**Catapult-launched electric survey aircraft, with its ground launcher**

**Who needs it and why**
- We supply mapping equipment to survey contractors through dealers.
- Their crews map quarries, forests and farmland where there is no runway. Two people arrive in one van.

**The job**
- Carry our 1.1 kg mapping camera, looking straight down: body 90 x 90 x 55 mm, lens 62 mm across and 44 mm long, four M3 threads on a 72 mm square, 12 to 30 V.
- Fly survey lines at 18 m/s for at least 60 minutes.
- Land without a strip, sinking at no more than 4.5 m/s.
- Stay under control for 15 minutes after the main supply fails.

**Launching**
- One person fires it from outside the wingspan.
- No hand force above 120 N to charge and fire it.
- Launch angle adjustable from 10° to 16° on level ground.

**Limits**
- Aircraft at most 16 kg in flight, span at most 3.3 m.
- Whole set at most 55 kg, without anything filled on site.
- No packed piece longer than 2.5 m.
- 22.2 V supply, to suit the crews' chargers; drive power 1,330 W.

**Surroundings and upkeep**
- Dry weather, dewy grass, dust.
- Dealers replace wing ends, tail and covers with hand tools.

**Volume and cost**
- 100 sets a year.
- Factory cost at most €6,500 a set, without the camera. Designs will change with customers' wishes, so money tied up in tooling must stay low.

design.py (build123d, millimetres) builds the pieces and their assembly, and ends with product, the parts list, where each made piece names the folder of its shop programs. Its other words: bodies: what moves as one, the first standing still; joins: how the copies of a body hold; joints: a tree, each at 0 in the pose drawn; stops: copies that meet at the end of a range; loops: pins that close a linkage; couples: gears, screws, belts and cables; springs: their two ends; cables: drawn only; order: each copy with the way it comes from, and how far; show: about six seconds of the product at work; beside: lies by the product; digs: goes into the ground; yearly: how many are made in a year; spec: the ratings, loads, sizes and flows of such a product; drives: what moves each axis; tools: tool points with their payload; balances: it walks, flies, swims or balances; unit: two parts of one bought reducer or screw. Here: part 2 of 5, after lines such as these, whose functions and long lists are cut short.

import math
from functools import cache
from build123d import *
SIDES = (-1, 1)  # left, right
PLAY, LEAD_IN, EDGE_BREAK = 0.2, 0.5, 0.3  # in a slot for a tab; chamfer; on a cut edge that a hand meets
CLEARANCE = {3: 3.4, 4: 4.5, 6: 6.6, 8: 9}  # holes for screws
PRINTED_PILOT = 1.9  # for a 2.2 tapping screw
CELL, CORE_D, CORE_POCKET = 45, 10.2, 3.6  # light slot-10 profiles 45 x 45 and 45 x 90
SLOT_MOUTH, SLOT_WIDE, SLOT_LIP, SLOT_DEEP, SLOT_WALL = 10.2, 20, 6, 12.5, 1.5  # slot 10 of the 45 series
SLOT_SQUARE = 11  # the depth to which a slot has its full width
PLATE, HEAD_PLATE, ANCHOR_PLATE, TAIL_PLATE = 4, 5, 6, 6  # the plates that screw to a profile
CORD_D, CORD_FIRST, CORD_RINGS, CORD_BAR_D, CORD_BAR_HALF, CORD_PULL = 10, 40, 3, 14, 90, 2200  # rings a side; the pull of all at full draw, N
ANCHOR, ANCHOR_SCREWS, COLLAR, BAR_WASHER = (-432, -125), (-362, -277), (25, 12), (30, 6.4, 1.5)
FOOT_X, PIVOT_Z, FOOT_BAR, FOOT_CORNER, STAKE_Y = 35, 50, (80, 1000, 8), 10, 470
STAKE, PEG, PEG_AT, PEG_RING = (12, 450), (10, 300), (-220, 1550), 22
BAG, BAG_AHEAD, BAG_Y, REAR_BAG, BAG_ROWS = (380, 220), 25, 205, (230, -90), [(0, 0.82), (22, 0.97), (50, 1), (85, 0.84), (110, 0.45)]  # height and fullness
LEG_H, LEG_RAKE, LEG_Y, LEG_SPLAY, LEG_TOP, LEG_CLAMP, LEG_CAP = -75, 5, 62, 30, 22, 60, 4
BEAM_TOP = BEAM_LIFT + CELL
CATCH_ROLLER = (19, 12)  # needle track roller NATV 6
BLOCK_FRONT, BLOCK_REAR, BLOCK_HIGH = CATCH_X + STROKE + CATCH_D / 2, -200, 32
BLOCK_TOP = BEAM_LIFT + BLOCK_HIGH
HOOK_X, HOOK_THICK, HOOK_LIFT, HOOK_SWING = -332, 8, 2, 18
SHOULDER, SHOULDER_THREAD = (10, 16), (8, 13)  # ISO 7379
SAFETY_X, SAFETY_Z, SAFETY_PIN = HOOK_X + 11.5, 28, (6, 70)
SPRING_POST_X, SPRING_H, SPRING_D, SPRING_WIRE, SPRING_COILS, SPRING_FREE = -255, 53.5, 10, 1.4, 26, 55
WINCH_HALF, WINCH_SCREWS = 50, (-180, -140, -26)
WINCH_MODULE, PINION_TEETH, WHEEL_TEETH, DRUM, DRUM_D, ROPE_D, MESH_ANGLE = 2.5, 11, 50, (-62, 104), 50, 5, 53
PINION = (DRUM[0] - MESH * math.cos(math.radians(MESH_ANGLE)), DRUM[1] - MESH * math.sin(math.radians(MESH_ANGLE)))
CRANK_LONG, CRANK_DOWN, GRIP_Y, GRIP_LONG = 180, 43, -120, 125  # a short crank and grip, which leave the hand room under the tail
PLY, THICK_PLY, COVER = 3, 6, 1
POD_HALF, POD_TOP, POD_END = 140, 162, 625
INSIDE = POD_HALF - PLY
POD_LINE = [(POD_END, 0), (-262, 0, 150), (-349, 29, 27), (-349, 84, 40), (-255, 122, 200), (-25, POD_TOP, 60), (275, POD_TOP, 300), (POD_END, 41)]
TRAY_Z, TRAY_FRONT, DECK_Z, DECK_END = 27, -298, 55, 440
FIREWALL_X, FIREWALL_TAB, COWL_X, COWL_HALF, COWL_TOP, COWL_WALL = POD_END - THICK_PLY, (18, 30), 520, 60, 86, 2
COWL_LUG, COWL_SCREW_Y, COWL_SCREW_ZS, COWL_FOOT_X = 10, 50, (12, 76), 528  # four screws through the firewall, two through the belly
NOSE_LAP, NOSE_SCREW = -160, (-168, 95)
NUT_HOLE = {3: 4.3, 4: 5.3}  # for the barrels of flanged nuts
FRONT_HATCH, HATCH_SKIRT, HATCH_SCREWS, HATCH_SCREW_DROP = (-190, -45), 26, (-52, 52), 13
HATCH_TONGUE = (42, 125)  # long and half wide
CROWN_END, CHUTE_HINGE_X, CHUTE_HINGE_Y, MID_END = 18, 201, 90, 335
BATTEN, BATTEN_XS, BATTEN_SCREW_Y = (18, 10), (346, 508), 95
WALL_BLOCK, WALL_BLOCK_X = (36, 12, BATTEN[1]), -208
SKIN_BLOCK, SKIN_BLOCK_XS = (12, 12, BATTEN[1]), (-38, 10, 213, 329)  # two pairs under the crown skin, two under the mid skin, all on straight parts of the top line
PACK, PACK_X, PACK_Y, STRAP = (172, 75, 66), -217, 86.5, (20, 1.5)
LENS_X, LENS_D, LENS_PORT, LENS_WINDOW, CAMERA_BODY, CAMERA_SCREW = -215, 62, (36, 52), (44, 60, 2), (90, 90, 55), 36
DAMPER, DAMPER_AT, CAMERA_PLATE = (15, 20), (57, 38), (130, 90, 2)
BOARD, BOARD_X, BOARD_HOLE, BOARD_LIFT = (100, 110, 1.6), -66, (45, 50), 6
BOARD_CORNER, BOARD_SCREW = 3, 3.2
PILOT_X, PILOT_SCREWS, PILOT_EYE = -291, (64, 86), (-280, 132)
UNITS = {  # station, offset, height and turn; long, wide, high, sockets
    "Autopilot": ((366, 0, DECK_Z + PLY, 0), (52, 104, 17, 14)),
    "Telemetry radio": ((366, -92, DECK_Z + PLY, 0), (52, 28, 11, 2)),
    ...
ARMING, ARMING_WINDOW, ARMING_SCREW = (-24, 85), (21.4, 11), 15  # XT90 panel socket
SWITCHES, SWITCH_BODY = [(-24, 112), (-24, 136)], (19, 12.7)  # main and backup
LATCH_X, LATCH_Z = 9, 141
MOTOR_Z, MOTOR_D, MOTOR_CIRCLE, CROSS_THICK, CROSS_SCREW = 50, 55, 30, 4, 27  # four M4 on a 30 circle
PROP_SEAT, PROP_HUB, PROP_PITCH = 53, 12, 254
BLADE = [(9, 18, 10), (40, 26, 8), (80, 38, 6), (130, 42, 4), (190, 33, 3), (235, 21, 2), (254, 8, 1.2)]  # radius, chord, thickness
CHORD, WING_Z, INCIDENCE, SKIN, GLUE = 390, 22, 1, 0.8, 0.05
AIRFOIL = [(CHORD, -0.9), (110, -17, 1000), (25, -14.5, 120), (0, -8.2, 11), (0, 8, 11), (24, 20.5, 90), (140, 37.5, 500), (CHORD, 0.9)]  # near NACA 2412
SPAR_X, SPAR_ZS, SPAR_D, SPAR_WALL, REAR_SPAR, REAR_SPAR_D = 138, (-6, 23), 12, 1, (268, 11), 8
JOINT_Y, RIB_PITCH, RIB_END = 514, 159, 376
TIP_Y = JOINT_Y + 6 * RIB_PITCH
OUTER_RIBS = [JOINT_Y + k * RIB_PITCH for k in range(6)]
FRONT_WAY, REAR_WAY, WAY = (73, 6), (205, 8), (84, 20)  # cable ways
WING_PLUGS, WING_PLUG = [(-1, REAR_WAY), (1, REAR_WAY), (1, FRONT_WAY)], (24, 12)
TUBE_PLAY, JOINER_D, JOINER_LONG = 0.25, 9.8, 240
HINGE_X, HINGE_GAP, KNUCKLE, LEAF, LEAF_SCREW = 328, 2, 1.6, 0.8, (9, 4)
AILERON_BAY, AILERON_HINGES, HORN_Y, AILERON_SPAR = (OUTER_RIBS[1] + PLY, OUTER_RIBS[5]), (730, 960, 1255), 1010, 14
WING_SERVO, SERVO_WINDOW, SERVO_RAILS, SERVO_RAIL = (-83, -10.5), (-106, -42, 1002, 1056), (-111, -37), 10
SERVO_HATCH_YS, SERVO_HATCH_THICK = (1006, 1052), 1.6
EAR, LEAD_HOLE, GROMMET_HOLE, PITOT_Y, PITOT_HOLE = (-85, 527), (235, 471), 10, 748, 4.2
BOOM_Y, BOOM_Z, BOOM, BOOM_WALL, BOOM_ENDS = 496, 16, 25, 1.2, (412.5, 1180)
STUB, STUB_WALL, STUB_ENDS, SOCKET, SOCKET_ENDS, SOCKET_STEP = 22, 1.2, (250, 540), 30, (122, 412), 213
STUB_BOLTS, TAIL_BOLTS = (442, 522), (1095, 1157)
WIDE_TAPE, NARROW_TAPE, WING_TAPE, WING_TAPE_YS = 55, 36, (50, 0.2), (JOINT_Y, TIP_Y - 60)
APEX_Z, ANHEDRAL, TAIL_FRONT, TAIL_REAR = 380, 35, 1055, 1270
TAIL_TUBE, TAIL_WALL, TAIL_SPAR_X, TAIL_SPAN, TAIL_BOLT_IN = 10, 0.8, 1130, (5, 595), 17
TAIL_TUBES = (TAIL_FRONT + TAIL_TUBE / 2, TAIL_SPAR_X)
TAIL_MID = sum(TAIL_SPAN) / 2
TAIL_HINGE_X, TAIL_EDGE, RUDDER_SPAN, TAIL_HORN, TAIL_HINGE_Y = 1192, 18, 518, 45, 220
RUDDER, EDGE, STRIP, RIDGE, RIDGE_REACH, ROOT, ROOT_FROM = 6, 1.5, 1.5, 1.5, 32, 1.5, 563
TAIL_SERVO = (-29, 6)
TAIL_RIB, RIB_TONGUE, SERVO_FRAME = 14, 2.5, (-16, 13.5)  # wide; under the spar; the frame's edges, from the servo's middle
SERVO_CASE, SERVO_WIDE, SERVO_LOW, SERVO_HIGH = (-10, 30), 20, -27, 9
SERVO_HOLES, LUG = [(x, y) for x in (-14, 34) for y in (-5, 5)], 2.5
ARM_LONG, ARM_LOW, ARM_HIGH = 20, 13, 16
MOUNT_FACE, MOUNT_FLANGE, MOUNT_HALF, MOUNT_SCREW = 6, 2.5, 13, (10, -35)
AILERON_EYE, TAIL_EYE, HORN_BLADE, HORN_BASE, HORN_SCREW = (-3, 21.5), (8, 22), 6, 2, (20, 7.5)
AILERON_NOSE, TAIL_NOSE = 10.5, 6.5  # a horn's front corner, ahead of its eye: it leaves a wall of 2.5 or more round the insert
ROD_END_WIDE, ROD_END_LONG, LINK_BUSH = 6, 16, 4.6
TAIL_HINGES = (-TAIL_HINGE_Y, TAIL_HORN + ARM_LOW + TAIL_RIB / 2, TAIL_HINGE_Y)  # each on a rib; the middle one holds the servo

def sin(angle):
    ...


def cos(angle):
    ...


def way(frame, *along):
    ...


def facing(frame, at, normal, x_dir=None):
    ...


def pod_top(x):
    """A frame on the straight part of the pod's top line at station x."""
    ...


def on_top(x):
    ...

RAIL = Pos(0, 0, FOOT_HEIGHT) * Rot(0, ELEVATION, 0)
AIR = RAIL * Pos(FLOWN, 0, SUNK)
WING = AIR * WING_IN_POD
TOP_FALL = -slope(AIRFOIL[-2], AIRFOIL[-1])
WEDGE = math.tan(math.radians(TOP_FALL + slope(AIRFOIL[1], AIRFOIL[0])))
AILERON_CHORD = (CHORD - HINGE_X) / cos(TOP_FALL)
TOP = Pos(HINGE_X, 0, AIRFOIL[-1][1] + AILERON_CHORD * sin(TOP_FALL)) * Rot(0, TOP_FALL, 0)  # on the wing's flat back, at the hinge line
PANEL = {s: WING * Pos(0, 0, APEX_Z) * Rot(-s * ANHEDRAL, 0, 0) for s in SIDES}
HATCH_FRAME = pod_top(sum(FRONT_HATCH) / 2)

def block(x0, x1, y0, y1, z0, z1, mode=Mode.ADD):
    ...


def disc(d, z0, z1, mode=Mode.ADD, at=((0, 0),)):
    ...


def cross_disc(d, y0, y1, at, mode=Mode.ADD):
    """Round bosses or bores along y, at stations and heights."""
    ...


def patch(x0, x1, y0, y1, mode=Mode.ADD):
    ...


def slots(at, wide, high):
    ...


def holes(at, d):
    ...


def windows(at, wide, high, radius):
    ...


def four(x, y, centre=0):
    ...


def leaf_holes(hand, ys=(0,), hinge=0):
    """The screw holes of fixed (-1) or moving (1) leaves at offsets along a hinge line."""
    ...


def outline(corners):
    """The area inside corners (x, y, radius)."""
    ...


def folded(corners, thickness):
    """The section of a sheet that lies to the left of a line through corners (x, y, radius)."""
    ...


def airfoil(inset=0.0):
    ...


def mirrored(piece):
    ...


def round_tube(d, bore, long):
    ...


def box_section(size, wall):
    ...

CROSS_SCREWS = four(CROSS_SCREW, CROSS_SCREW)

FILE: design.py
@cache
def make_firewall():
    shoulder = POD_LINE[-1][1]
    with BuildPart() as part:
        with BuildSketch(Plane.YZ):
            patch(-INSIDE, INSIDE, PLY, shoulder)
            patch(-POD_HALF, POD_HALF, *FIREWALL_TAB)
            patch(-COWL_HALF, COWL_HALF, shoulder, COWL_TOP)
            holes([(y, MOTOR_Z + z) for y, z in CROSS_SCREWS], NUT_HOLE[4])
            holes([(0, MOTOR_Z)], 16)
            holes([(s * 42, MOTOR_Z) for s in SIDES], 22)  # cooling air
            holes([(s * COWL_SCREW_Y, z) for s in SIDES for z in COWL_SCREW_ZS], CLEARANCE[3])
            windows([(0, 14)], 24, 11, 5)
        extrude(amount=THICK_PLY)
    return part.part


@cache
def make_motor_cowl():
    """Braces the firewall; its lip stands off the rear cover, and scoops air over the motor controller. Its lugs lie inside, so that it lifts out past the rear cover."""
    inside, top, foot = COWL_HALF - COWL_WALL, COWL_TOP - COWL_WALL, 4
    near, far, (low, high) = COWL_SCREW_Y - 6, COWL_HALF - COWL_WALL / 2, COWL_SCREW_ZS
    with BuildPart() as part:
        with BuildSketch(Plane.YZ.offset(COWL_X)):
            patch(-COWL_HALF, COWL_HALF, PLY, COWL_TOP)
            half = [(inside - foot, PLY), (inside - foot, PLY + COWL_WALL), (inside, PLY + COWL_WALL + foot), (inside, top - foot), (inside - foot, top)]
            Polygon(*half, *[(-y, z) for y, z in half[::-1]], align=None, mode=Mode.SUBTRACT)
        extrude(amount=FIREWALL_X - COWL_X)
        for s in SIDES:
            block(FIREWALL_X - COWL_LUG, FIREWALL_X, s * near, s * far, PLY, low + 6)
            block(FIREWALL_X - COWL_LUG, FIREWALL_X, s * near, s * far, high - 6, top + COWL_WALL / 2)
        with BuildSketch(Plane.XY.offset(PLY)):
            for s in SIDES:
                Polygon((COWL_X, s * near), (COWL_FOOT_X + 6, s * near), (COWL_FOOT_X + 6 + far - near, s * far), (COWL_X, s * far), align=None)
        extrude(amount=COWL_LUG)
        disc(4, PLY, PLY + COWL_LUG, Mode.SUBTRACT, [(COWL_FOOT_X, s * COWL_SCREW_Y) for s in SIDES])
        with Locations(*[(FIREWALL_X - COWL_LUG / 2, s * COWL_SCREW_Y, z) for s in SIDES for z in COWL_SCREW_ZS]):
            Cylinder(2, COWL_LUG, rotation=(0, 90, 0), mode=Mode.SUBTRACT)
    return part.part


@cache
def make_motor_cross():
    with BuildPart() as part:
        with BuildSketch() as plan:
            Circle(23)
            for angle in (45, 135):
                SlotCenterToCenter(2 * math.hypot(CROSS_SCREW, CROSS_SCREW), 14, rotation=angle)
            holes(CROSS_SCREWS, CLEARANCE[4])
            holes([(0, 0)], 14)
        extrude(amount=-CROSS_THICK)
        with Locations(Pos(0, 0, -CROSS_THICK) * Rot(180, 0, 0)), PolarLocations(MOTOR_CIRCLE / 2, 4):
            CounterSinkHole(CLEARANCE[4] / 2, 4.5, counter_sink_angle=90)
    return part.part


HATCH_HALF = (FRONT_HATCH[1] - FRONT_HATCH[0]) / 2
WALL_BLOCKS = [pod_top(WALL_BLOCK_X) * Pos(0, s * (INSIDE - WALL_BLOCK[1] / 2), 0) for s in SIDES]
SKIN_BLOCKS = [pod_top(x) * Pos(0, s * (INSIDE - SKIN_BLOCK[1] / 2), 0) for x in SKIN_BLOCK_XS for s in SIDES]


@cache
def make_nose_skin():
    """Wraps the nose from the belly to the front hatch, and unscrews to reach the cameras."""
    with BuildPart() as part:
        with BuildSketch(Plane.XZ):
            add(folded([(NOSE_LAP, 0), *POD_LINE[1:5], on_top(FRONT_HATCH[0] - 0.5)], COVER))
        extrude(amount=POD_HALF, both=True)
        with BuildSketch(), Locations((LENS_X, 0)):
            RectangleRounded(*LENS_PORT, 8)
        extrude(amount=-COVER, mode=Mode.SUBTRACT)
        disc(3.2, -COVER, 0, Mode.SUBTRACT, [(NOSE_SCREW[0], s * NOSE_SCREW[1]) for s in SIDES])
        with Locations(*WALL_BLOCKS):
            disc(3.2, -1, COVER + 1, Mode.SUBTRACT)
        with Locations(pod_top(PILOT_X)):
            block(-13, 13, -POD_HALF, -INSIDE + 15, -1, COVER + 1, Mode.SUBTRACT)
        with Locations(HATCH_FRAME):
            block(-HATCH_HALF - HATCH_TONGUE[0], 0, -HATCH_TONGUE[1], HATCH_TONGUE[1], -1, COVER + 1, Mode.SUBTRACT)
    return part.part


@cache
def make_front_hatch():
    """With it off, each pack is tipped up at the rear and drawn out."""
    y, radius, (tongue, half) = POD_HALF + 1, 2, HATCH_TONGUE
    with BuildPart() as part:
        with BuildSketch(Plane.YZ):
            add(folded([(-y, -HATCH_SKIRT), (-y, 0, radius / 2), (y, 0, radius / 2), (y, -HATCH_SKIRT)], COVER))
        extrude(amount=HATCH_HALF, both=True)
        block(0.5 - HATCH_HALF - tongue, 0, 0.5 - half, half - 0.5, 0, COVER)
        cross_disc(CLEARANCE[3], -y - COVER, y + COVER, [(x, -HATCH_SCREW_DROP) for x in HATCH_SCREWS], Mode.SUBTRACT)
    return part.part


@cache
def make_crown_skin():
    with BuildPart() as part:
        with BuildSketch(Plane.XZ):
            add(folded([on_top(FRONT_HATCH[1] - 0.5), POD_LINE[5], (CROWN_END, POD_TOP)], COVER))
        extrude(amount=POD_HALF, both=True)
        with Locations(*SKIN_BLOCKS[:4]):
            disc(3.2, -1, COVER + 1, Mode.SUBTRACT)
    return part.part


CHUTE_HINGES = [s * CHUTE_HINGE_Y for s in SIDES]


@cache
def make_parachute_hatch():
    with BuildPart() as part:
        with BuildSketch():
            patch(CROWN_END + 1, CHUTE_HINGE_X - HINGE_GAP, -POD_HALF, POD_HALF)
            holes(leaf_holes(-1, CHUTE_HINGES, CHUTE_HINGE_X), 2.7)
        extrude(amount=COVER)
    return part.part


@cache
def make_hatch_frame():
    """Keeps the hatch flat against the parachute's spring"""
    front, rear = CROWN_END + 4, CHUTE_HINGE_X - 4
    with BuildPart() as part:
        with BuildSketch():
            patch(front, rear, 18 - INSIDE, INSIDE - 18)
            windows([((front + rear) / 2, s * 60) for s in SIDES], rear - front - 40, 86, 20)
            holes(leaf_holes(-1, CHUTE_HINGES, CHUTE_HINGE_X), 2.7)
        extrude(amount=-PLY)
    return part.part


@cache
def make_hatch_hook():
    """The latch servo's arm lies over its finger"""
    finger = LATCH_Z + ARM_LOW - 0.1 - POD_TOP + PLY
    stem = LATCH_X + ARM_LONG + 6
    with BuildPart() as part:
        with BuildSketch(Plane.XZ):
            Polygon((stem - 13, finger), (stem - 13, finger - 3), (stem + 4, finger - 3), (stem + 4, -2), (stem + 25, -2), (stem + 25, 0), (stem, 0), (stem, finger), align=None)
        extrude(amount=10, both=True)
    return part.part


@cache
def make_mid_skin():
    with BuildPart() as part:
        with BuildSketch(Plane.XZ):
            add(folded([(CHUTE_HINGE_X + HINGE_GAP, POD_TOP), POD_LINE[6], on_top(MID_END)], COVER))
        extrude(amount=POD_HALF, both=True)
        disc(2.7, POD_TOP, POD_TOP + COVER, Mode.SUBTRACT, leaf_holes(1, CHUTE_HINGES, CHUTE_HINGE_X))
        with Locations(*SKIN_BLOCKS[4:]):
            disc(3.2, -1, COVER + 1, Mode.SUBTRACT)
    return part.part


@cache
def make_rear_cover():
    """Gives access to the avionics."""
    along = lambda x: (x - MID_END) / way(pod_top(MID_END), 1, 0, 0)[0]
    with BuildPart() as part:
        with BuildSketch():
            patch(0.5, along(POD_END), -POD_HALF, POD_HALF)
            patch(along(COWL_X - 1), along(POD_END), -COWL_HALF - 0.5, COWL_HALF + 0.5, Mode.SUBTRACT)
            holes([(along(x), s * BATTEN_SCREW_Y) for x in BATTEN_XS for s in SIDES], 3.2)
        extrude(amount=COVER)
    return part.part


@cache
def make_camera_plate():
    """Carries the mapping camera on four dampers"""
    with BuildPart() as part:
        with BuildSketch():
            RectangleRounded(*CAMERA_PLATE[:2], 8)
            holes([(0, 0)], LENS_D + 2)
            holes(four(*DAMPER_AT), CLEARANCE[4])
            holes(four(CAMERA_SCREW, CAMERA_SCREW), CLEARANCE[3])
        extrude(amount=CAMERA_PLATE[2])
    return part.part


@cache
def make_pilot_bracket():
    """Holds the pilot camera under a hood, on the inside of the left wall."""
    x, z = PILOT_EYE
    with BuildPart() as part:
        with BuildSketch(Plane.XZ):
            add(outline([(PILOT_X - 8, 54, 4), (PILOT_X + 8, 54, 4), (PILOT_X + 8, 115), (x + 22, 123, 4), (x + 16, z + 18), (x - 20, z + 18), (x - 24, 118, 4), (PILOT_X - 8, 112)]))
        extrude(amount=-6)
        block(x - 20, x + 16, 0, 36, z + 15, z + 18)
        cross_disc(4, 0, 6, [(PILOT_X, screw_z) for screw_z in PILOT_SCREWS], Mode.SUBTRACT)
        cross_disc(2.4, 0, 6, [(x + s * 5, z) for s in SIDES], Mode.SUBTRACT)
    return part.part


@cache
def make_power_board():
    """Joins the packs, measures their current, feeds motor, camera, avionics and servos, and changes over to the backup pack"""
    with BuildPart() as part:
        with BuildSketch():
            RectangleRounded(*BOARD[:2], BOARD_CORNER)
            holes(four(*BOARD_HOLE), BOARD_SCREW)
        extrude(amount=BOARD[2])
    return part.part


# ---- Wing

@cache
def make_centre_spar():
    return round_tube(SPAR_D, SPAR_D - 2 * SPAR_WALL, 2 * JOINT_Y)


@cache
def make_outer_spar():
    return round_tube(SPAR_D, SPAR_D - 2 * SPAR_WALL, TIP_Y + PLY - JOINT_Y)


@cache
def make_rear_spar():
    """Pins the boom stubs; its ends set the outer panels' incidence"""
    return round_tube(REAR_SPAR_D, REAR_SPAR_D - 2 * SPAR_WALL, 2 * (JOINT_Y + 10))


def rib_web():
    with BuildSketch() as web:
        add(airfoil(SKIN + GLUE))
        patch(RIB_END, CHORD + 1, -20, 20, Mode.SUBTRACT)
        holes([(SPAR_X, z) for z in SPAR_ZS], SPAR_D + TUBE_PLAY)
        holes([REAR_SPAR], REAR_SPAR_D + TUBE_PLAY)
        with Locations(FRONT_WAY, REAR_WAY):
            SlotOverall(*WAY, mode=Mode.SUBTRACT)
    return web.sketch


@cache
def make_rib():
    with BuildPart() as part:
        with BuildSketch(Plane.XZ):
            add(rib_web())
        extrude(amount=PLY / 2, both=True)
    return part.part


@cache
def make_short_rib():
    """Ends on the aileron spar."""
    with BuildPart() as part:
        add(make_rib())
        with Locations(TOP):
            block(-HINGE_GAP - AILERON_SPAR, 80, -PLY, PLY, -30, 5, Mode.SUBTRACT)
    return part.part


@cache
def make_tip_rib():
    with BuildPart() as part:
        with BuildSketch(Plane.XZ):
            add(airfoil())
            holes([(SPAR_X, z) for z in SPAR_ZS], SPAR_D + TUBE_PLAY)
            holes([FRONT_WAY, (REAR_SPAR[0], 6)], 4)
        extrude(amount=PLY / 2, both=True)
    return part.part


@cache
def make_spar_web():
    """Bonded between the two tubes, from rib to rib"""
    with BuildPart() as part:
        with BuildSketch(Plane.YZ):
            Rectangle(RIB_PITCH - PLY, SPAR_ZS[1] - SPAR_ZS[0] - SPAR_D)
        extrude(amount=PLY / 2, both=True)
    return part.part


def wing_skin(y0, y1):
    """One sheet from the trailing edge round the nose and back."""
    with BuildPart() as part:
        with BuildSketch(Plane.XZ.offset(-y0)):
            add(folded(AIRFOIL, -SKIN))
        extrude(amount=y0 - y1)
    return part.part


def on_back(x):
    """How far a station lies behind the hinge line, along the wing's back."""
    return (x - HINGE_X) / cos(TOP_FALL)


@cache
def make_right_centre_skin():
    with BuildPart() as part:
        add(wing_skin(POD_HALF, JOINT_Y))
        with Locations(TOP):
            block(on_back(SOCKET_STEP), AILERON_CHORD + 1, BOOM_Y - SOCKET / 2 - PLAY, JOINT_Y, -SKIN - 0.02, 1, Mode.SUBTRACT)
            disc(GROMMET_HOLE, -SKIN - 1, 1, Mode.SUBTRACT, [(on_back(LEAD_HOLE[0]), LEAD_HOLE[1])])
    return part.part


@cache
def make_left_centre_skin():
    return mirrored(make_right_centre_skin())


SERVO_HATCH_SCREWS = [(u, y) for u in SERVO_RAILS for y in SERVO_HATCH_YS]


@cache
def outer_skin():
    with BuildPart() as part:
        add(wing_skin(JOINT_Y, TIP_Y))
        with Locations(TOP):
            block(-HINGE_GAP, 80, *AILERON_BAY, -30, 5, Mode.SUBTRACT)
            block(*SERVO_WINDOW, -2, 1, Mode.SUBTRACT)
            disc(2.4, -2, 1, Mode.SUBTRACT, SERVO_HATCH_SCREWS + leaf_holes(-1, AILERON_HINGES))
            disc(3.2, -2, 1, Mode.SUBTRACT, [EAR])
    return part.part


@cache
def make_right_outer_skin():
    with BuildPart() as part:
        add(outer_skin())
        with Locations((0, PITOT_Y, 0)):
            Cylinder(PITOT_HOLE / 2, 6, rotation=(0, 90, 0), mode=Mode.SUBTRACT)
    return part.part


@cache
def make_left_outer_skin():
    return mirrored(outer_skin())


@cache
def make_pitot_block():
    """Carries the pitot tube inside the leading edge"""
    with BuildPart() as part:
        with BuildSketch(Plane.XZ):
            add(airfoil(SKIN + GLUE))
            patch(0, 30, -20, 30, Mode.INTERSECT)
        extrude(amount=8, both=True)
        Cylinder(PITOT_HOLE / 2, 70, rotation=(0, 90, 0), mode=Mode.SUBTRACT)
    return part.part


def wing_depth(u):
    """The wing's thickness at u behind the hinge line."""
    return 2 * AIRFOIL[-1][1] + (AILERON_CHORD - u) * WEDGE


AILERON_SPAR_SECTION = [(-HINGE_GAP, -SKIN - GLUE), (-HINGE_GAP - AILERON_SPAR, -SKIN - GLUE), *[(u, SKIN + 0.1 - wing_depth(u)) for u in (-HINGE_GAP - AILERON_SPAR, -HINGE_GAP)]]
AILERON_SECTION = [(AILERON_CHORD, 0), (HINGE_GAP, 0), (HINGE_GAP, -2), *[(u, -wing_depth(u)) for u in (HINGE_GAP + 6, AILERON_CHORD)]]
AILERON_ENDS = (AILERON_BAY[0] + 2, AILERON_BAY[1] - 2)


@cache
def make_aileron_spar():
    """Takes the screws of the fixed leaves; it is drilled for both wings."""
    ys = {s * (y - sum(AILERON_BAY) / 2) for y in AILERON_HINGES for s in SIDES}
    with BuildPart() as part:
        with BuildSketch(Plane.XZ):
            Polygon(*AILERON_SPAR_SECTION, align=None)
        extrude(amount=(AILERON_BAY[1] - AILERON_BAY[0]) / 2, both=True)
        disc(1.5, -20, 0, Mode.SUBTRACT, leaf_holes(-1, sorted(ys)))
    return part.part


@cache
def make_right_aileron():
    """Hinged on top; its nose is bevelled beneath for the downward throw."""
    with BuildPart() as part:
        with BuildSketch(Plane.XZ.offset(-AILERON_ENDS[0])):
            Polygon(*AILERON_SECTION, align=None)
        extrude(amount=AILERON_ENDS[0] - AILERON_ENDS[1])
        disc(2.4, -20, 0, Mode.SUBTRACT, [(HORN_SCREW[0], HORN_Y + s * HORN_SCREW[1]) for s in SIDES])
        disc(1.5, -10, 0, Mode.SUBTRACT, leaf_holes(1, AILERON_HINGES))
    return part.part


@cache
def make_left_aileron():
    return mirrored(make_right_aileron())


SERVO_RAIL_MID = OUTER_RIBS[3] + (RIB_PITCH + PLY) / 2


@cache
def make_servo_rail():
    """Takes the screws of a servo hatch"""
    with BuildPart() as part:
        Box(SERVO_RAIL, RIB_PITCH - PLY, SERVO_RAIL)
        disc(1.5, -SERVO_RAIL, SERVO_RAIL, Mode.SUBTRACT, [(0, y - SERVO_RAIL_MID) for y in SERVO_HATCH_YS])
    return part.part


@cache
def make_right_servo_hatch():
    """The aileron servo hangs under it on two posts"""
    u, w = WING_SERVO
    lugs = HORN_Y + ARM_LOW
    with BuildPart() as part:
        with BuildSketch():
            with Locations((sum(SERVO_RAILS) / 2, sum(SERVO_HATCH_YS) / 2)):
                RectangleRounded(SERVO_RAILS[1] - SERVO_RAILS[0] + SERVO_RAIL, 66, 4)
            holes(SERVO_HATCH_SCREWS, 2.4)
            windows([(u, lugs - (ARM_LOW + ARM_HIGH) / 2)], 28, 5, 2)
        extrude(amount=SERVO_HATCH_THICK)
        for end, out in zip(SERVO_CASE, SIDES):
            block(u + end + out * 0.3, u + end + out * 8.5, lugs, lugs + 10, w - 9.5, 0)
        cross_disc(2.3, lugs, lugs + 10, [(u + x, w + y) for x, y in SERVO_HOLES], Mode.SUBTRACT)
    return part.part


@cache
def make_left_servo_hatch():
    return mirrored(make_right_servo_hatch())


@cache
def make_lock_block():
    """Takes the screw that keeps an outer panel on"""
    with BuildPart() as part:
        block(-10, 10, -10, 10, -BATTEN[1], 0)
        disc(NUT_HOLE[3], -BATTEN[1], 0, Mode.SUBTRACT)
    return part.part


def horn_blade(eye, nose):
    u, w = eye
    with BuildPart() as part:
        with BuildSketch():
            with Locations((HORN_SCREW[0], 0)):
                RectangleRounded(26, 22, 3)
            holes([(HORN_SCREW[0], s * HORN_SCREW[1]) for s in SIDES], 2.7)
        extrude(amount=HORN_BASE)
        with BuildSketch(Plane.XZ):
            add(outline([(HORN_SCREW[0] - 12, HORN_BASE), (HORN_SCREW[0] + 12, HORN_BASE), (u + 3.5, w + 5, 4), (u - nose, w + 5, 4)]))
        extrude(amount=HORN_BLADE / 2, both=True)
        cross_disc(4, -HORN_BLADE, HORN_BLADE, [eye], Mode.SUBTRACT)
    return part.part


@cache
def make_aileron_horn():
    """Its eye stands square to the pushrod, so that the throw is the same both ways"""
    return horn_blade(AILERON_EYE, AILERON_NOSE)


@cache
def make_horn_plate():
    """Under an aileron; the horn's screws cut into it."""
    front, rear = HORN_SCREW[0] - 9, HORN_SCREW[0] + 13
    low = -wing_depth(front) - HORN_BASE
    with BuildPart() as part:
        with BuildSketch(Plane.XZ):
            Polygon((front, low), (rear, low), *[(u, -wing_depth(u)) for u in (rear, front)], align=None)
        extrude(amount=11, both=True)
        disc(PRINTED_PILOT, low, 0, Mode.SUBTRACT, [(HORN_SCREW[0], s * HORN_SCREW[1]) for s in SIDES])
    return part.part


@cache
def make_horn():
    return horn_blade(TAIL_EYE, TAIL_NOSE)


@cache
def make_servo_mount():
    """Holds the parachute latch's servo through the front frame"""
    wide = SERVO_WIDE / 2 + PLAY
    with BuildPart() as part:
        block(SERVO_CASE[0] - 9, SERVO_CASE[1] + 9, -MOUNT_HALF, MOUNT_HALF, -8, 0)
        block(MOUNT_FACE - MOUNT_FLANGE, MOUNT_FACE, -MOUNT_HALF - 5, MOUNT_HALF + 5, MOUNT_SCREW[1] - 6, 0)
        block(SERVO_CASE[0] - PLAY, SERVO_CASE[1] + PLAY, -wide, wide, SERVO_LOW - 0.6, 0, Mode.SUBTRACT)
        disc(2.3, -8, 0, Mode.SUBTRACT, SERVO_HOLES)
        with Locations(*[(MOUNT_FACE, s * MOUNT_SCREW[0], MOUNT_SCREW[1]) for s in SIDES]):
            Cylinder(1.7, 10, rotation=(0, 90, 0), mode=Mode.SUBTRACT)
    return part.part


# ---- Booms and tail

@cache
def make_right_boom_socket():
    """Threaded on the three spar tubes; it holds a boom's stub, and its ear the outer panel."""
    half, bore, top = SOCKET / 2, STUB / 2 + 0.15, BOOM_Z + SOCKET / 2
    with BuildPart() as part:
        with BuildSketch(Plane.XZ):
            add(airfoil(SKIN + 0.15))
            patch(SOCKET_ENDS[0], RIB_END, -20, 40, Mode.INTERSECT)
            Polygon((SOCKET_STEP + 1, BOOM_Z - half), (SOCKET_ENDS[1], BOOM_Z - half), (SOCKET_ENDS[1], top), (SOCKET_STEP + 6, top), (SOCKET_STEP + 1, top - 6), align=None)
            holes([(SPAR_X, z) for z in SPAR_ZS], SPAR_D + TUBE_PLAY)
            holes([REAR_SPAR], REAR_SPAR_D + TUBE_PLAY)
            with Locations((REAR_WAY[0] - 5, REAR_WAY[1] + 1)):
                SlotOverall(90, 27, mode=Mode.SUBTRACT)
        extrude(amount=half, both=True)
        block(STUB_ENDS[0], SOCKET_ENDS[1], -bore, bore, BOOM_Z - bore, BOOM_Z + bore, Mode.SUBTRACT)
        with Locations(TOP):
            block(EAR[0] - 9, EAR[0] + 9, half, EAR[1] - BOOM_Y + 7, 0.1, 4)
            disc(3.2, 0, 4, Mode.SUBTRACT, [(EAR[0], EAR[1] - BOOM_Y)])
    return part.part


@cache
def make_left_boom_socket():
    return mirrored(make_right_boom_socket())


@cache
def make_boom_stub():
    with BuildPart() as part:
        with BuildSketch(Plane.YZ.offset(STUB_ENDS[0])):
            add(box_section(STUB, STUB_WALL))
        extrude(amount=STUB_ENDS[1] - STUB_ENDS[0])
        cross_disc(4.2, -STUB, STUB, [(x, 0) for x in STUB_BOLTS], Mode.SUBTRACT)
        cross_disc(REAR_SPAR_D + 0.2, -STUB, STUB, [(REAR_SPAR[0], REAR_SPAR[1] - BOOM_Z)], Mode.SUBTRACT)
    return part.part


@cache
def make_stub_plug():
    """Keeps the bolts from crushing the stub"""
    half = STUB / 2 - STUB_WALL - PLAY / 2
    with BuildPart() as part:
        block(STUB_BOLTS[0] - 18, STUB_ENDS[1], -half, half, -half, half)
        cross_disc(4.2, -STUB, STUB, [(x, 0) for x in STUB_BOLTS], Mode.SUBTRACT)
    return part.part


@cache
def make_boom():
    """The tail's bolts go in through the outer wall, and bear on the inner one."""
    with BuildPart() as part:
        with BuildSketch(Plane.YZ.offset(BOOM_ENDS[0])):
            add(box_section(BOOM, BOOM_WALL))
        extrude(amount=BOOM_ENDS[1] - BOOM_ENDS[0])
        cross_disc(4.2, -BOOM, BOOM, [(x, 0) for x in STUB_BOLTS + TAIL_BOLTS], Mode.SUBTRACT)
        cross_disc(8, 0, BOOM, [(x, 0) for x in TAIL_BOLTS], Mode.SUBTRACT)
    return part.part


TAIL_HALF = (TAIL_SPAN[1] - TAIL_SPAN[0]) / 2
TUBE_BOLTS = (TAIL_BOLT_IN - TAIL_HALF, TAIL_HALF - TAIL_BOLT_IN)


def tail_tube(bolts):
    with BuildPart() as part:
        with BuildSketch(Plane.XZ):
            add(box_section(TAIL_TUBE, TAIL_WALL))
        extrude(amount=TAIL_HALF, both=True)
        disc(3.2, -TAIL_TUBE, TAIL_TUBE, Mode.SUBTRACT, [(0, y) for y in bolts])
    return part.part


@cache
def make_tail_nose():
    return tail_tube(TUBE_BOLTS)


@cache
def make_tail_spar():
    return tail_tube(TUBE_BOLTS + TAIL_HINGES)


@cache
def make_tail_plug():
    """Fills a tail tube at a screw"""
    half = TAIL_TUBE / 2 - TAIL_WALL - PLAY / 2
    with BuildPart() as part:
        block(-half, half, -12, 12, -half, half)
        disc(3.2, -half, half, Mode.SUBTRACT)
    return part.part


@cache
def make_tail_foam():
    with BuildPart() as part:
        with BuildSketch():
            patch(TAIL_TUBES[0] + TAIL_TUBE / 2, TAIL_SPAR_X - TAIL_TUBE / 2, 3 - TAIL_HALF, TAIL_HALF - 3)
        extrude(amount=TAIL_TUBE / 2, both=True)
    return part.part


TAIL_SERVO_X, TAIL_SERVO_W = TAIL_HINGE_X + TAIL_SERVO[0], TAIL_TUBE / 2 + STRIP + TAIL_SERVO[1]


@cache
def make_tail_strip():
    """Clear strip behind the spar, screwed to the three ribs."""
    front, rear = SERVO_FRAME
    with BuildPart() as part:
        with BuildSketch():
            patch(TAIL_SPAR_X - TAIL_TUBE / 2, TAIL_HINGE_X - HINGE_GAP, -RUDDER_SPAN / 2, RUDDER_SPAN / 2)
            patch(TAIL_SERVO_X + front - 0.3, TAIL_SERVO_X + rear + 0.3, TAIL_HORN - 2.5, TAIL_HORN + ARM_LOW - SERVO_LOW + 0.6, Mode.SUBTRACT)
            holes([(TAIL_SPAR_X, y) for y in TAIL_HINGES], CLEARANCE[3])
            holes(leaf_holes(-1, TAIL_HINGES, TAIL_HINGE_X), 2.4)
        extrude(amount=STRIP / 2, both=True)
    return part.part


def tail_rib(with_servo):
    """Reaches from the spar to a hinge: its tongue is bolted under the spar, and the strip ties its top."""
    half, rear = TAIL_TUBE / 2, TAIL_HINGE_X - HINGE_GAP - 1
    front, root, low = TAIL_SPAR_X - half, TAIL_SPAR_X + half, -half - RIB_TONGUE
    with BuildPart() as part:
        with BuildSketch(Plane.XZ):
            Polygon((front, -half), (front, low), (root + 5, low), (rear, -2.5), (rear, half), (root, half), (root, -half), align=None)
            if with_servo:
                x, w = TAIL_SERVO_X, TAIL_SERVO_W
                add(outline([(x + SERVO_FRAME[0], w - SERVO_CASE[1] - 9, 3), (x + SERVO_FRAME[1], w - SERVO_CASE[1] - 9, 3), (x + SERVO_FRAME[1], w - SERVO_CASE[0] + 9, 3), (x + SERVO_FRAME[0], w - SERVO_CASE[0] + 9, 3)]))
                slots([(x, w - sum(SERVO_CASE) / 2)], SERVO_WIDE + PLAY, SERVO_CASE[1] - SERVO_CASE[0] + PLAY)
                holes([(x + y, w - along) for along, y in SERVO_HOLES], 2.3)
            else:
                windows([(root + 22, 0)], 36, 5, 2)
        extrude(amount=TAIL_RIB / 2, both=True)
        disc(CLEARANCE[3], low, -half, Mode.SUBTRACT, [(TAIL_SPAR_X, 0)])
        disc(PRINTED_PILOT, low, half, Mode.SUBTRACT, leaf_holes(-1, hinge=TAIL_HINGE_X))
    return part.part


@cache
def make_tail_rib():
    return tail_rib(False)


@cache
def make_servo_rib():
    return tail_rib(True)


RUDDER_CHORD = TAIL_REAR - TAIL_HINGE_X
EDGE_SECTION = [(RUDDER_CHORD, 0), (RUDDER_CHORD - TAIL_EDGE, 0), (RUDDER_CHORD - TAIL_EDGE, -RUDDER), (RUDDER_CHORD, -EDGE)]


@cache
def make_ruddervator():
    """A plank that is stiff in twist; it is turned over for the other side."""
    with BuildPart() as part:
        with BuildSketch():
            patch(HINGE_GAP, RUDDER_CHORD - TAIL_EDGE, -RUDDER_SPAN / 2, RUDDER_SPAN / 2)
            holes([(HORN_SCREW[0], TAIL_HORN + s * HORN_SCREW[1]) for s in SIDES], 2.7)
            holes(leaf_holes(1, TAIL_HINGES), 1.5)
        extrude(amount=RUDDER / 2, both=True)
    return part.part


@cache
def make_trailing_edge():
    with BuildPart() as part:
        with BuildSketch(Plane.XZ):
            Polygon(*EDGE_SECTION, align=None)
        extrude(amount=RUDDER_SPAN / 2, both=True)
    return part.part


def on_panel(v, w):
    """Where a point lies that is v down the right tail panel and w above its middle."""
    return (v * cos(ANHEDRAL) + w * sin(ANHEDRAL), APEX_Z - v * sin(ANHEDRAL) + w * cos(ANHEDRAL))


def panel_holes(side, v):
    with Locations(WING.inverse() * PANEL[side]):
        disc(CLEARANCE[3], -TAIL_TUBE, TAIL_TUBE, Mode.SUBTRACT, [(x, side * v) for x in TAIL_TUBES])


@cache
def make_ridge():
    """Joins the two tail panels at the apex."""
    y, z = on_panel(RIDGE_REACH, TAIL_TUBE / 2)
    with BuildPart() as part:
        with BuildSketch(Plane.YZ.offset(TAIL_FRONT)):
            add(folded([(-y, z), (0, APEX_Z + TAIL_TUBE / 2 / cos(ANHEDRAL), 2), (y, z)], RIDGE))
        extrude(amount=TAIL_REAR - TAIL_FRONT)
        for s in SIDES:
            panel_holes(s, TAIL_MID + TUBE_BOLTS[0])
    return part.part


@cache
def make_right_root_plate():
    """Lies under a tail panel's tubes, and against the boom's inner face."""
    y = BOOM_Y - BOOM / 2
    knee = on_panel((y + TAIL_TUBE / 2 * sin(ANHEDRAL)) / cos(ANHEDRAL), -TAIL_TUBE / 2)
    low = BOOM_Z - BOOM / 2 + 2
    with BuildPart() as part:
        with BuildSketch(Plane.YZ.offset(TAIL_FRONT)):
            add(folded([(y, low), (*knee, 2 * ROOT), on_panel(ROOT_FROM, -TAIL_TUBE / 2)], ROOT))
        extrude(amount=TAIL_REAR - TAIL_FRONT - 5)
        block(BOOM_ENDS[1], TAIL_REAR, y - 2 * ROOT, y, low, knee[1] - 10, Mode.SUBTRACT)
        cross_disc(CLEARANCE[4], y - ROOT, y, [(x, BOOM_Z) for x in TAIL_BOLTS], Mode.SUBTRACT)
        panel_holes(1, TAIL_MID + TUBE_BOLTS[1])
    return part.part


@cache
def make_left_root_plate():
    return mirrored(make_right_root_plate())


@cache
def make_root_cap():
    with BuildPart() as part:
        with BuildSketch():
            patch(TAIL_FRONT, TAIL_REAR - 5, -15, 15)
            holes([(x, 0) for x in TAIL_TUBES], CLEARANCE[3])
        extrude(amount=STRIP)
    return part.part

# ---- Standard parts

HEADS = {  # across and high
    "ISO4762": {2: (3.8, 2), 3: (5.5, 3), 4: (7, 4), 6: (10, 6)},
    "ISO7380": {2.5: (4.7, 1.4), 3: (5.7, 1.65), 4: (7.6, 2.2), 6: (10.5, 3.3), 8: (14, 4.4), 10: (17.5, 5.5)},
    "TAPPING": {2.2: (4.2, 1.8), 2.9: (5.5, 2.4)},
}
HEX_HEADS = {10: (16, 6.4), 12: (18, 7.5)}  # ISO 4017
NUTS = {2.5: (5, 2, 2), 3: (5.5, 2.4, 4), 4: (7, 3.2, 5), 8: (13, 6.8, 9.2), 10: (16, 8.4, 11.4)}  # across flats, hexagon, overall


def turned(profile):
    """A solid of revolution about z, from radii and heights."""
    with BuildPart() as part:
        with BuildSketch(Plane.XZ):
            Polygon(*profile, align=None)
        revolve(axis=Axis.Z)
    return part.part


@cache
def hex_prism(across, high):
    with BuildPart() as part:
        with BuildSketch():
            RegularPolygon(across / 2, 6, major_radius=False)
        extrude(amount=high)
    return part.part


@cache
def screw(kind, d, long):
    if kind == "ISO10642":
        top, head = 0, [(d / 2, -0.62 * d), (1.12 * d, 0)]
    else:
        across, top = HEADS[kind][d]
        head = [(d / 2, 0), (across / 2, 0), *([(across / 2, top)] if kind == "ISO4762" else [(across / 2, 0.15 * top), (0.42 * across, 0.6 * top), (0.24 * across, top)])]
    tip = [(0.1 * d, -long), (d / 2, 0.8 * d - long)] if kind == "TAPPING" else [(0.4 * d, -long), (d / 2, 0.1 * d - long)]
    with BuildPart() as part:
        add(turned([(0, -long), *tip, *head, (0, top)]))
        with Locations((0, 0, top - 0.4 * d)):
            add(hex_prism(0.6 * d, d), mode=Mode.SUBTRACT)
    return part.part


@cache
def nut(d):
    across, body, high = NUTS[d]
    with BuildPart() as part:
        add(hex_prism(across, body))
        disc(0.94 * across, 0, high)
        disc(d, 0, high, Mode.SUBTRACT)
    return part.part


@cache
def plain_nut(d):
    with BuildPart() as part:
        add(hex_prism(*NUTS[d][:2]))
        disc(d, 0, NUTS[d][1], Mode.SUBTRACT)
    return part.part


@cache
def pin(d, z0, z1):
    with BuildPart() as part:
        disc(d, z0, z1)
    return part.part


@cache
def ring(d, bore, z0, z1):
    with BuildPart() as part:
        disc(d, z0, z1)
        disc(bore, z0, z1, Mode.SUBTRACT)
    return part.part


@cache
def hex_bolt(d, long):
    with BuildPart() as part:
        add(hex_prism(*HEX_HEADS[d]))
        disc(d, -long, 0)
    return part.part


@cache
def make_stake():
    """Its head, and its shank down to the ground; what is driven in isn't drawn"""
    d = STAKE[0]
    return turned([(0, -FOOT_BAR[2]), (d / 2, -FOOT_BAR[2]), (d / 2, 0), (d, 0), (d, 0.4 * d), (0.6 * d, 0.7 * d), (0, 0.7 * d)])


@cache
def make_lanyard_peg():
    """Its ring keeps both lanyards low, under the boom and the wing; what is driven in isn't drawn"""
    d = PEG[0]
    with BuildPart() as part:
        disc(d, 0, d / 2)
        with Locations((0, 0, PEG_RING + d / 2)):
            Torus(PEG_RING, d / 2 - 1, rotation=(90, 0, 0))
    return part.part


@cache
def set_screw(d, long):
    with BuildPart() as part:
        disc(d, -long, 0)
        with Locations((0, 0, -d / 2)):
            add(hex_prism(d / 2, d), mode=Mode.SUBTRACT)
    return part.part


@cache
def make_collar():
    with BuildPart() as part:
        add(ring(COLLAR[0], CORD_BAR_D + 0.05, 0, COLLAR[1]))
        with BuildSketch(Plane.YZ), Locations((0, COLLAR[1] / 2)):
            Circle(3)
        extrude(amount=COLLAR[0], mode=Mode.SUBTRACT)
    return part.part


@cache
def make_slot_nut():
    """Slot 10, M8; its origin lies on the profile's face."""
    with BuildPart() as part:
        block(-10, 10, -9.7, 9.7, PLAY - SLOT_SQUARE, -SLOT_LIP)
        block(-10, 10, -4.9, 4.9, -SLOT_LIP, -0.5)
        disc(8, -SLOT_DEEP, 0, Mode.SUBTRACT)
    return part.part


@cache
def flanged_nut(d, deep):
    """Its flange lies on z = 0, its barrel in the wood."""
    with BuildPart() as part:
        disc(3 * d, 0, 1)
        disc(NUT_HOLE[d] - 0.1, -deep, 0)
        disc(d, -deep, 1, Mode.SUBTRACT)
    return part.part


@cache
def make_leg_cap():
    with BuildPart() as part:
        with BuildSketch():
            RectangleRounded(CELL, CELL, 3)
        extrude(amount=-LEG_CAP)
        disc(CORE_D + 0.04, 0, 14)
    return part.part


@cache
def sandbag(on_bar):
    """One lies over the foot bar and keeps it down on its stakes; the other lies behind the foot."""
    long, wide = BAG
    with BuildPart() as part:
        for z, full in BAG_ROWS:
            with BuildSketch(Plane.XY.offset(z)):
                RectangleRounded(long * full, wide * full, 0.35 * wide * full)
        loft()
        with Locations(Pos(long / 2 - 30, 0, 60) * Rot(0, 70, 0)):
            Cone(14, 34, 90, align=(Align.CENTER, Align.CENTER, Align.MIN))
        if on_bar:
            block(BAG_AHEAD - FOOT_BAR[0] / 2, BAG_AHEAD + FOOT_BAR[0] / 2, -wide, wide, 0, FOOT_BAR[2], Mode.SUBTRACT)
    return part.part


@cache
def make_shoulder_screw():
    (d, long), (size, threaded) = SHOULDER, SHOULDER_THREAD
    with BuildPart() as part:
        disc(size, -threaded, 0)
        disc(d - 0.03, 0, long)
        disc(16, long, long + 7)
        with Locations((0, 0, long + 3)):
            add(hex_prism(5, 5), mode=Mode.SUBTRACT)
    return part.part


@cache
def make_roller_sleeve():
    """The track roller's inner ring with its two side washers."""
    wide = CATCH_ROLLER[1]
    return turned([(3, 0), (7.3, 0), (7.3, 0.45), (6, 0.45), (6, wide - 0.45), (7.3, wide - 0.45), (7.3, wide), (3, wide)])


@cache
def make_safety_pin():
    """Its tip stands behind the hook's lock pin; a sprung ball there keeps it in until its lanyard is pulled"""
    d, long = SAFETY_PIN
    with BuildPart() as part:
        add(turned([(0, -long), (d / 2 - 1, -long), (d / 2, 1.5 - long), (d / 2, 0), (5, 0), (5, 4), (0, 4)]))
        with Locations((0, 0, 11)):
            Torus(8, 1.5, rotation=(90, 0, 0))
    return part.part


def gear_outline(teeth, shift):
    """Involute teeth of the winch, the first along x."""
    pitch = WINCH_MODULE * teeth / 2
    base, root, tip = pitch * cos(20), pitch + (shift - 1.25) * WINCH_MODULE, pitch + (shift + 0.95) * WINCH_MODULE
    involute = lambda r: math.tan(a := math.acos(min(base / r, 1))) - a
    half = ((math.pi / 2 + 2 * shift * math.tan(math.radians(20))) * WINCH_MODULE - 0.15) / (2 * pitch) + involute(pitch)
    flank = [(r, half - involute(r)) for r in (root + (tip - root) * k / 4 for k in range(5))]
    tooth = [(r, -a) for r, a in flank] + flank[::-1]
    return [(r * math.cos(a + k * math.tau / teeth), r * math.sin(a + k * math.tau / teeth)) for k in range(teeth) for r, a in tooth]


@cache
def make_winch_frame():
    wall = WINCH_HALF - PLATE
    with BuildPart() as part:
        with BuildSketch(Plane.XZ):
            add(outline([(BLOCK_REAR, 0), (-15, 0), (-18, 90, 20), (-42, 126, 12), (-178, 82, 10), (-182, 30, 10), (BLOCK_REAR, 20)]))
        extrude(amount=WINCH_HALF, both=True)
        block(BLOCK_REAR + PLATE, 0, -wall, wall, PLATE, 140, Mode.SUBTRACT)
        cross_disc(12, -WINCH_HALF - 6, WINCH_HALF + 6, [DRUM])
        cross_disc(10, -WINCH_HALF - 5, WINCH_HALF + 5, [(-165, 40)])
        cross_disc(14.1, -WINCH_HALF, WINCH_HALF, [PINION], Mode.SUBTRACT)
        disc(8.5, 0, PLATE, Mode.SUBTRACT, [(x, 0) for x in WINCH_SCREWS])
    return part.part


@cache
def make_winch_drum():
    wall = WINCH_HALF - PLATE - 0.3
    with BuildPart() as part:
        with BuildSketch(Plane.XZ.offset(wall - 2)):
            Polygon(*gear_outline(WHEEL_TEETH, -0.35), rotation=MESH_ANGLE + 180 + 180 / WHEEL_TEETH, align=None)
        extrude(amount=-6)
        cross_disc(DRUM_D, -wall, wall, [(0, 0)])
        cross_disc(96, wall - 5, wall - 2, [(0, 0)])
        cross_disc(12.1, -wall, wall, [(0, 0)], Mode.SUBTRACT)
    return part.part


@cache
def make_winch_crank():
    """Pinion, load brake and cranked handle."""
    near = -WINCH_HALF
    with BuildPart() as part:
        with BuildSketch():
            add(folded([(-14, near - 26), (55, near - 26, 20), (CRANK_LONG - 35, GRIP_Y + 1, 20), (CRANK_LONG + 14, GRIP_Y + 1)], 7))
        extrude(amount=11, both=True)
        with BuildSketch(Plane.XZ.offset(WINCH_HALF - PLATE - 0.3)):
            Polygon(*gear_outline(PINION_TEETH, 0.35), rotation=MESH_ANGLE + CRANK_DOWN, align=None)
        extrude(amount=-10)
        cross_disc(14, near - 32, WINCH_HALF + 6, [(0, 0)])
        cross_disc(40, near - 18, near - 0.1, [(0, 0)])
        cross_disc(20, WINCH_HALF + 0.1, WINCH_HALF + 4, [(0, 0)])
        cross_disc(10, GRIP_Y - GRIP_LONG + 5, GRIP_Y + 2, [(CRANK_LONG, 0)])
    return part.part


@cache
def make_winch_grip():
    return turned([(5, 0), (14, 0), (12, 12), (14, GRIP_LONG - 30), (12, GRIP_LONG), (0, GRIP_LONG), (0, GRIP_LONG - 5), (5, GRIP_LONG - 5)])


# ---- Bought units of the aircraft

@cache
def make_motor_stator():
    with BuildPart() as part:
        disc(50, 0, 7)
        disc(24, 7, 40.8)
        with BuildSketch(Plane.XY.offset(11)):
            Circle(21.7)
            with PolarLocations(18, 12):
                Rectangle(10, 2.5, mode=Mode.SUBTRACT)
        extrude(amount=26)
        disc(8.06, 0, 41, Mode.SUBTRACT)
        with PolarLocations(MOTOR_CIRCLE / 2, 4):
            disc(4, 0, 7, Mode.SUBTRACT)
    return part.part


@cache
def make_motor_rotor():
    with BuildPart() as part:
        add(turned([(22, 8), (MOTOR_D / 2, 8), (MOTOR_D / 2, 43), (23, 47), (11, 47), (11, PROP_SEAT), (4, PROP_SEAT), (4, 84), (0, 84), (0, -3), (6, -3), (6, -0.1), (4, -0.1), (4, 41), (22, 41)]))
        with PolarLocations(16.5, 6):
            disc(8, 40, 48, Mode.SUBTRACT)
    return part.part


@cache
def make_propeller():
    with BuildPart() as blade:
        for radius, chord, thick in BLADE:
            angle = math.degrees(math.atan(PROP_PITCH / (math.tau * radius))) if radius > 20 else 0
            with BuildSketch(Plane.YZ.offset(radius)):
                Ellipse(chord / 2, thick / 2, rotation=angle)
        loft()
    with BuildPart() as part:
        with PolarLocations(0, 2):
            add(blade.part)
        disc(32, -PROP_HUB / 2, PROP_HUB / 2)
        disc(8.05, -PROP_HUB, PROP_HUB, Mode.SUBTRACT)
    return part.part


@cache
def make_spinner_nut():
    with BuildPart() as part:
        add(turned([(4, 0), (11, 0), (11, 3), (8, 5), (7, 22), (2, 36), (0, 36), (0, 22), (4, 22)]))
        cross_disc(3, -9, 9, [(0, 26)], Mode.SUBTRACT)
    return part.part


@cache
def make_servo_case():
    half = SERVO_WIDE / 2
    with BuildPart() as part:
        block(*SERVO_CASE, -half, half, SERVO_LOW, SERVO_HIGH)
        fillet(part.edges().filter_by(Axis.Z), 1.5)
        block(SERVO_CASE[0] - 7.5, SERVO_CASE[1] + 7.5, 1 - half, half - 1, 0, LUG)
        disc(13, SERVO_HIGH, 11.3)
        disc(3.4, 0, LUG, Mode.SUBTRACT, SERVO_HOLES)
        disc(6, 1, 12, Mode.SUBTRACT)
    return part.part


@cache
def make_servo_output():
    with BuildPart() as part:
        disc(5.9, 1.1, ARM_HIGH - 1.5)
        disc(3, 8, ARM_HIGH, Mode.SUBTRACT)
    return part.part


@cache
def make_servo_arm():
    with BuildPart() as part:
        with BuildSketch(Plane.XY.offset(ARM_LOW)):
            with Locations((ARM_LONG / 2, 0)):
                SlotCenterToCenter(ARM_LONG, 7)
        extrude(amount=ARM_HIGH - ARM_LOW)
        disc(10, 11.5, ARM_HIGH)
        disc(5.9, 11.5, ARM_HIGH - 1.5, Mode.SUBTRACT)
        disc(3.2, ARM_LOW, ARM_HIGH, Mode.SUBTRACT)
        disc(3, ARM_LOW, ARM_HIGH, Mode.SUBTRACT, [(ARM_LONG, 0)])
    return part.part


@cache
def make_rod_end():
    with BuildPart() as part:
        disc(8, -ROD_END_WIDE / 2, ROD_END_WIDE / 2)
        with BuildSketch(Plane.YZ):
            Circle(2.7)
        extrude(amount=ROD_END_LONG)
        with BuildSketch(Plane.YZ.offset(5)):
            Circle(1.5)
        extrude(amount=ROD_END_LONG, mode=Mode.SUBTRACT)
        disc(LINK_BUSH + 0.08, -ROD_END_WIDE, ROD_END_WIDE, Mode.SUBTRACT)
    return part.part


@cache
def make_fixed_leaf():
    """With the pin; its origin lies on the surface, under the pin."""
    with BuildPart() as part:
        block(-15, -HINGE_GAP, -8, 8, 0, LEAF)
        for s in SIDES:
            block(-HINGE_GAP, 0, s * 3.1, s * 8, 0, LEAF)
            cross_disc(3, s * 3.1, s * 8, [(0, KNUCKLE)])
        cross_disc(1.2, -8, 8, [(0, KNUCKLE)])
        disc(2.6, 0, LEAF, Mode.SUBTRACT, leaf_holes(-1))
    return part.part


@cache
def make_moving_leaf():
    with BuildPart() as part:
        block(HINGE_GAP, 15, -8, 8, 0, LEAF)
        block(0, HINGE_GAP, -3, 3, 0, LEAF)
        cross_disc(3, -3, 3, [(0, KNUCKLE)])
        cross_disc(1.3, -3, 3, [(0, KNUCKLE)], Mode.SUBTRACT)
        disc(2.6, 0, LEAF, Mode.SUBTRACT, leaf_holes(1))
    return part.part


@cache
def case(long, wide, high, radius):
    """A unit in a case with rounded edges, standing on z = 0."""
    with BuildPart() as part:
        block(-long / 2, long / 2, -wide / 2, wide / 2, 0, high)
        fillet(part.edges(), radius)
    return part.part


@cache
def module(long, wide, high, sockets):
    """An electronic unit with keyed sockets along its front end."""
    with BuildPart() as part:
        block(-long / 2, long / 2, -wide / 2, wide / 2, 0, high)
        fillet(part.edges().filter_by(Axis.Z), 3)
        chamfer(part.edges().group_by(Axis.Z)[-1], 1)
        for y in socket_row(wide, sockets):
            block(-long / 2, 4 - long / 2, y - 1.9, y + 1.9, high / 2 - 3, high / 2 + 3, Mode.SUBTRACT)
    return part.part


def socket_row(wide, sockets):
    return [(k - (sockets - 1) / 2) * (wide - 6) / sockets for k in range(sockets)]


@cache
def make_pack_strap():
    """Round pack and tray; its end turns back through a buckle on top, and lies 110 on itself."""
    (wide, thick), half, top = STRAP, PACK[1] / 2, PACK[2]
    with BuildPart() as part:
        block(-wide / 2, wide / 2, -half - thick, half + thick, -PLY - thick, top + thick)
        block(-wide / 2, wide / 2, 15 - half, half + 2 * thick, top - 50, top + 2 * thick)
        block(-wide / 2 - 3, wide / 2 + 3, 5 - half, 15 - half, top, top + 4)
        block(-wide / 2, wide / 2, -half, half, -PLY, top, Mode.SUBTRACT)
    return part.part


@cache
def make_lens_window():
    long, wide, thick = LENS_WINDOW
    with BuildPart() as part:
        with BuildSketch():
            RectangleRounded(long, wide, 6)
        extrude(amount=-thick)
    return part.part


@cache
def make_power_switch():
    long, wide = SWITCH_BODY
    with BuildPart() as part:
        block(-10.5, 10.5, -7.5, 7.5, 0, 2)
        block(-long / 2, long / 2, -wide / 2, wide / 2, -11, 0)
        for s in SIDES:
            block(s * 3.1, s * 3.9, -2.4, 2.4, -17.1, -11)
        with BuildSketch(Plane.XZ):
            Polygon((-8.3, 2), (8.3, 2), (8.3, 5.1), (-8.3, 3.1), align=None)
        extrude(amount=5, both=True)
    return part.part


@cache
def make_mapping_camera():
    with BuildPart() as part:
        block(-CAMERA_BODY[0] / 2, CAMERA_BODY[0] / 2, -CAMERA_BODY[1] / 2, CAMERA_BODY[1] / 2, 0, CAMERA_BODY[2])
        fillet(part.edges().filter_by(Axis.Z), 6)
        disc(LENS_D, -44, 0)
        disc(LENS_D - 14, -44, -40, Mode.SUBTRACT)
        disc(3, 0, 8, Mode.SUBTRACT, four(CAMERA_SCREW, CAMERA_SCREW))
    return part.part


@cache
def make_damper():
    with BuildPart() as part:
        disc(DAMPER[0], 0, DAMPER[1])
        disc(4, 0, 7, Mode.SUBTRACT)
        disc(4, DAMPER[1] - 7, DAMPER[1], Mode.SUBTRACT)
    return part.part


@cache
def make_pilot_camera():
    with BuildPart() as part:
        block(-10, 12, 0, 28, -13, 13)
        fillet(part.edges().filter_by(Axis.X), 2)
        with BuildSketch(Plane.YZ.offset(-10)), Locations((14, 0)):
            Circle(8)
        extrude(amount=-17)
        cross_disc(2, 0, 5, [(s * 5, 0) for s in SIDES], Mode.SUBTRACT)
    return part.part


@cache
def make_arming_socket():
    wide, high = ARMING_WINDOW
    with BuildPart() as part:
        with BuildSketch():
            RectangleRounded(2 * ARMING_SCREW + 8, high + 4, 3)
            holes([(s * ARMING_SCREW, 0) for s in SIDES], 3.2)
        extrude(amount=2)
        block(-wide / 2, wide / 2, -high / 2, high / 2, -20, 0)
        block(-9, 9, -4, 4, -10, 2, Mode.SUBTRACT)
    return part.part


@cache
def make_arming_plug():
    with BuildPart() as part:
        block(-9, 9, -4.02, 4.02, -10, 2)
        block(-10.5, 10.5, -5, 5, 2, 14)
        with Locations((0, 0, 18)):
            Torus(7, 2.2, rotation=(90, 0, 0))
    return part.part


@cache
def wing_connector(plug):
    """One half of a pair that mates as a panel is pushed home; z runs from the joint into its rib."""
    wide, long = WING_PLUG
    with BuildPart() as part:
        block(-wide / 2, wide / 2, GLUE - WAY[1] / 2, WAY[1] / 2 - GLUE, 0, long)
        if plug:
            block(-8.5, 8.5, -2, 2, -6, 0)
        else:
            block(-9, 9, -2.5, 2.5, 0, 6.5, Mode.SUBTRACT)
    return part.part


@cache
def make_grommet():
    """Its groove holds the wing's skin."""
    groove, flange, bore = GROMMET_HOLE / 2, GROMMET_HOLE / 2 + 1.5, GROMMET_HOLE / 2 - 1.5
    return turned([(bore, 1.5), (flange, 1.5), (flange, 0), (groove, 0), (groove, -SKIN), (groove + 0.7, -SKIN), (groove, -SKIN - 1.5), (bore, -SKIN - 1.5)])


@cache
def make_pitot_tube():
    return turned([(0.6, -80), (2, -77), (2, 32), (0.6, 32)])


@cache
def aerial(rise, stem, sleeve, tip):
    """A sleeve dipole on a swivel foot, leaning aft."""
    with BuildPart() as part:
        block(-8, 8, -5, 5, 0, 12)
        with Locations(Pos(0, 0, 7) * Rot(0, 90 - rise, 0)):
            disc(4, 0, stem)
            disc(9, stem, stem + sleeve)
            disc(4, stem + sleeve, stem + sleeve + tip)
    return part.part


@cache
def tape(wide):
    """Wound round a boom and over the servo lead."""
    inner, outer = BOOM / 2, BOOM / 2 + 0.4
    with BuildPart() as part:
        with BuildSketch(Plane.YZ):
            add(outline([(-outer, -outer, 1.9), (outer, -outer, 1.9), (outer, outer, 1.9), (0, outer + 3.6, 3), (-outer, outer, 1.9)]))
            add(outline([(-inner, -inner, 1.5), (inner, -inner, 1.5), (inner, inner, 1.5), (0, inner + 3.6, 2.6), (-inner, inner, 1.5)]), mode=Mode.SUBTRACT)
        extrude(amount=wide / 2, both=True)
    return part.part


@cache
def make_wing_tape():
    """Under the wing, from the nose to the trailing edge: over each panel joint, and near each tip."""
    wide, thick = WING_TAPE
    with BuildPart() as part:
        with BuildSketch(Plane.XZ):
            add(folded([*AIRFOIL[:4], (0, 1)], thick))
        extrude(amount=wide / 2, both=True)
    return part.part


# ---- Where the copies go; the left ones come first

UP, DOWN, AFT, FORWARD = (0, 0, 1), (0, 0, -1), (1, 0, 0), (-1, 0, 0)
BACK = WING * TOP
PLATE_TOP, TONGUE_TOP = BEAM_TOP + PLATE, BEAM_TOP + TAIL_PLATE
HOOK = RAIL * Pos(HOOK_X, 0, BLOCK_TOP + HOOK_LIFT)
POST_HEAD = SPRING_H + SPRING_D / 2 + 0.4
TRAY = AIR * Pos(0, 0, TRAY_Z + PLY)
CAMERA = TRAY * Pos(LENS_X, 0, DAMPER[1])
POWER = TRAY * Pos(BOARD_X, 0, BOARD_LIFT)
STRIP_TOP = TAIL_TUBE / 2 + STRIP
LATCH_SERVO = facing(AIR, (LATCH_X, 0, LATCH_Z), UP, FORWARD)
CHUTE_HINGE = AIR * Pos(CHUTE_HINGE_X, 0, POD_TOP + COVER) * Rot(0, 0, 180)
ARMING_FACE = facing(AIR, (ARMING[0], POD_HALF, ARMING[1]), (0, 1, 0), AFT)
UNIT = {name: (BACK * Pos(on_back(LEAD_HOLE[0]), 0, 0) if name == "Satellite receiver" else AIR) * Pos(*at[:3]) * Rot(0, 0, at[3]) for name, (at, size) in UNITS.items()}
SURFACES = ["left aileron", "right aileron", "left ruddervator", "right ruddervator"]
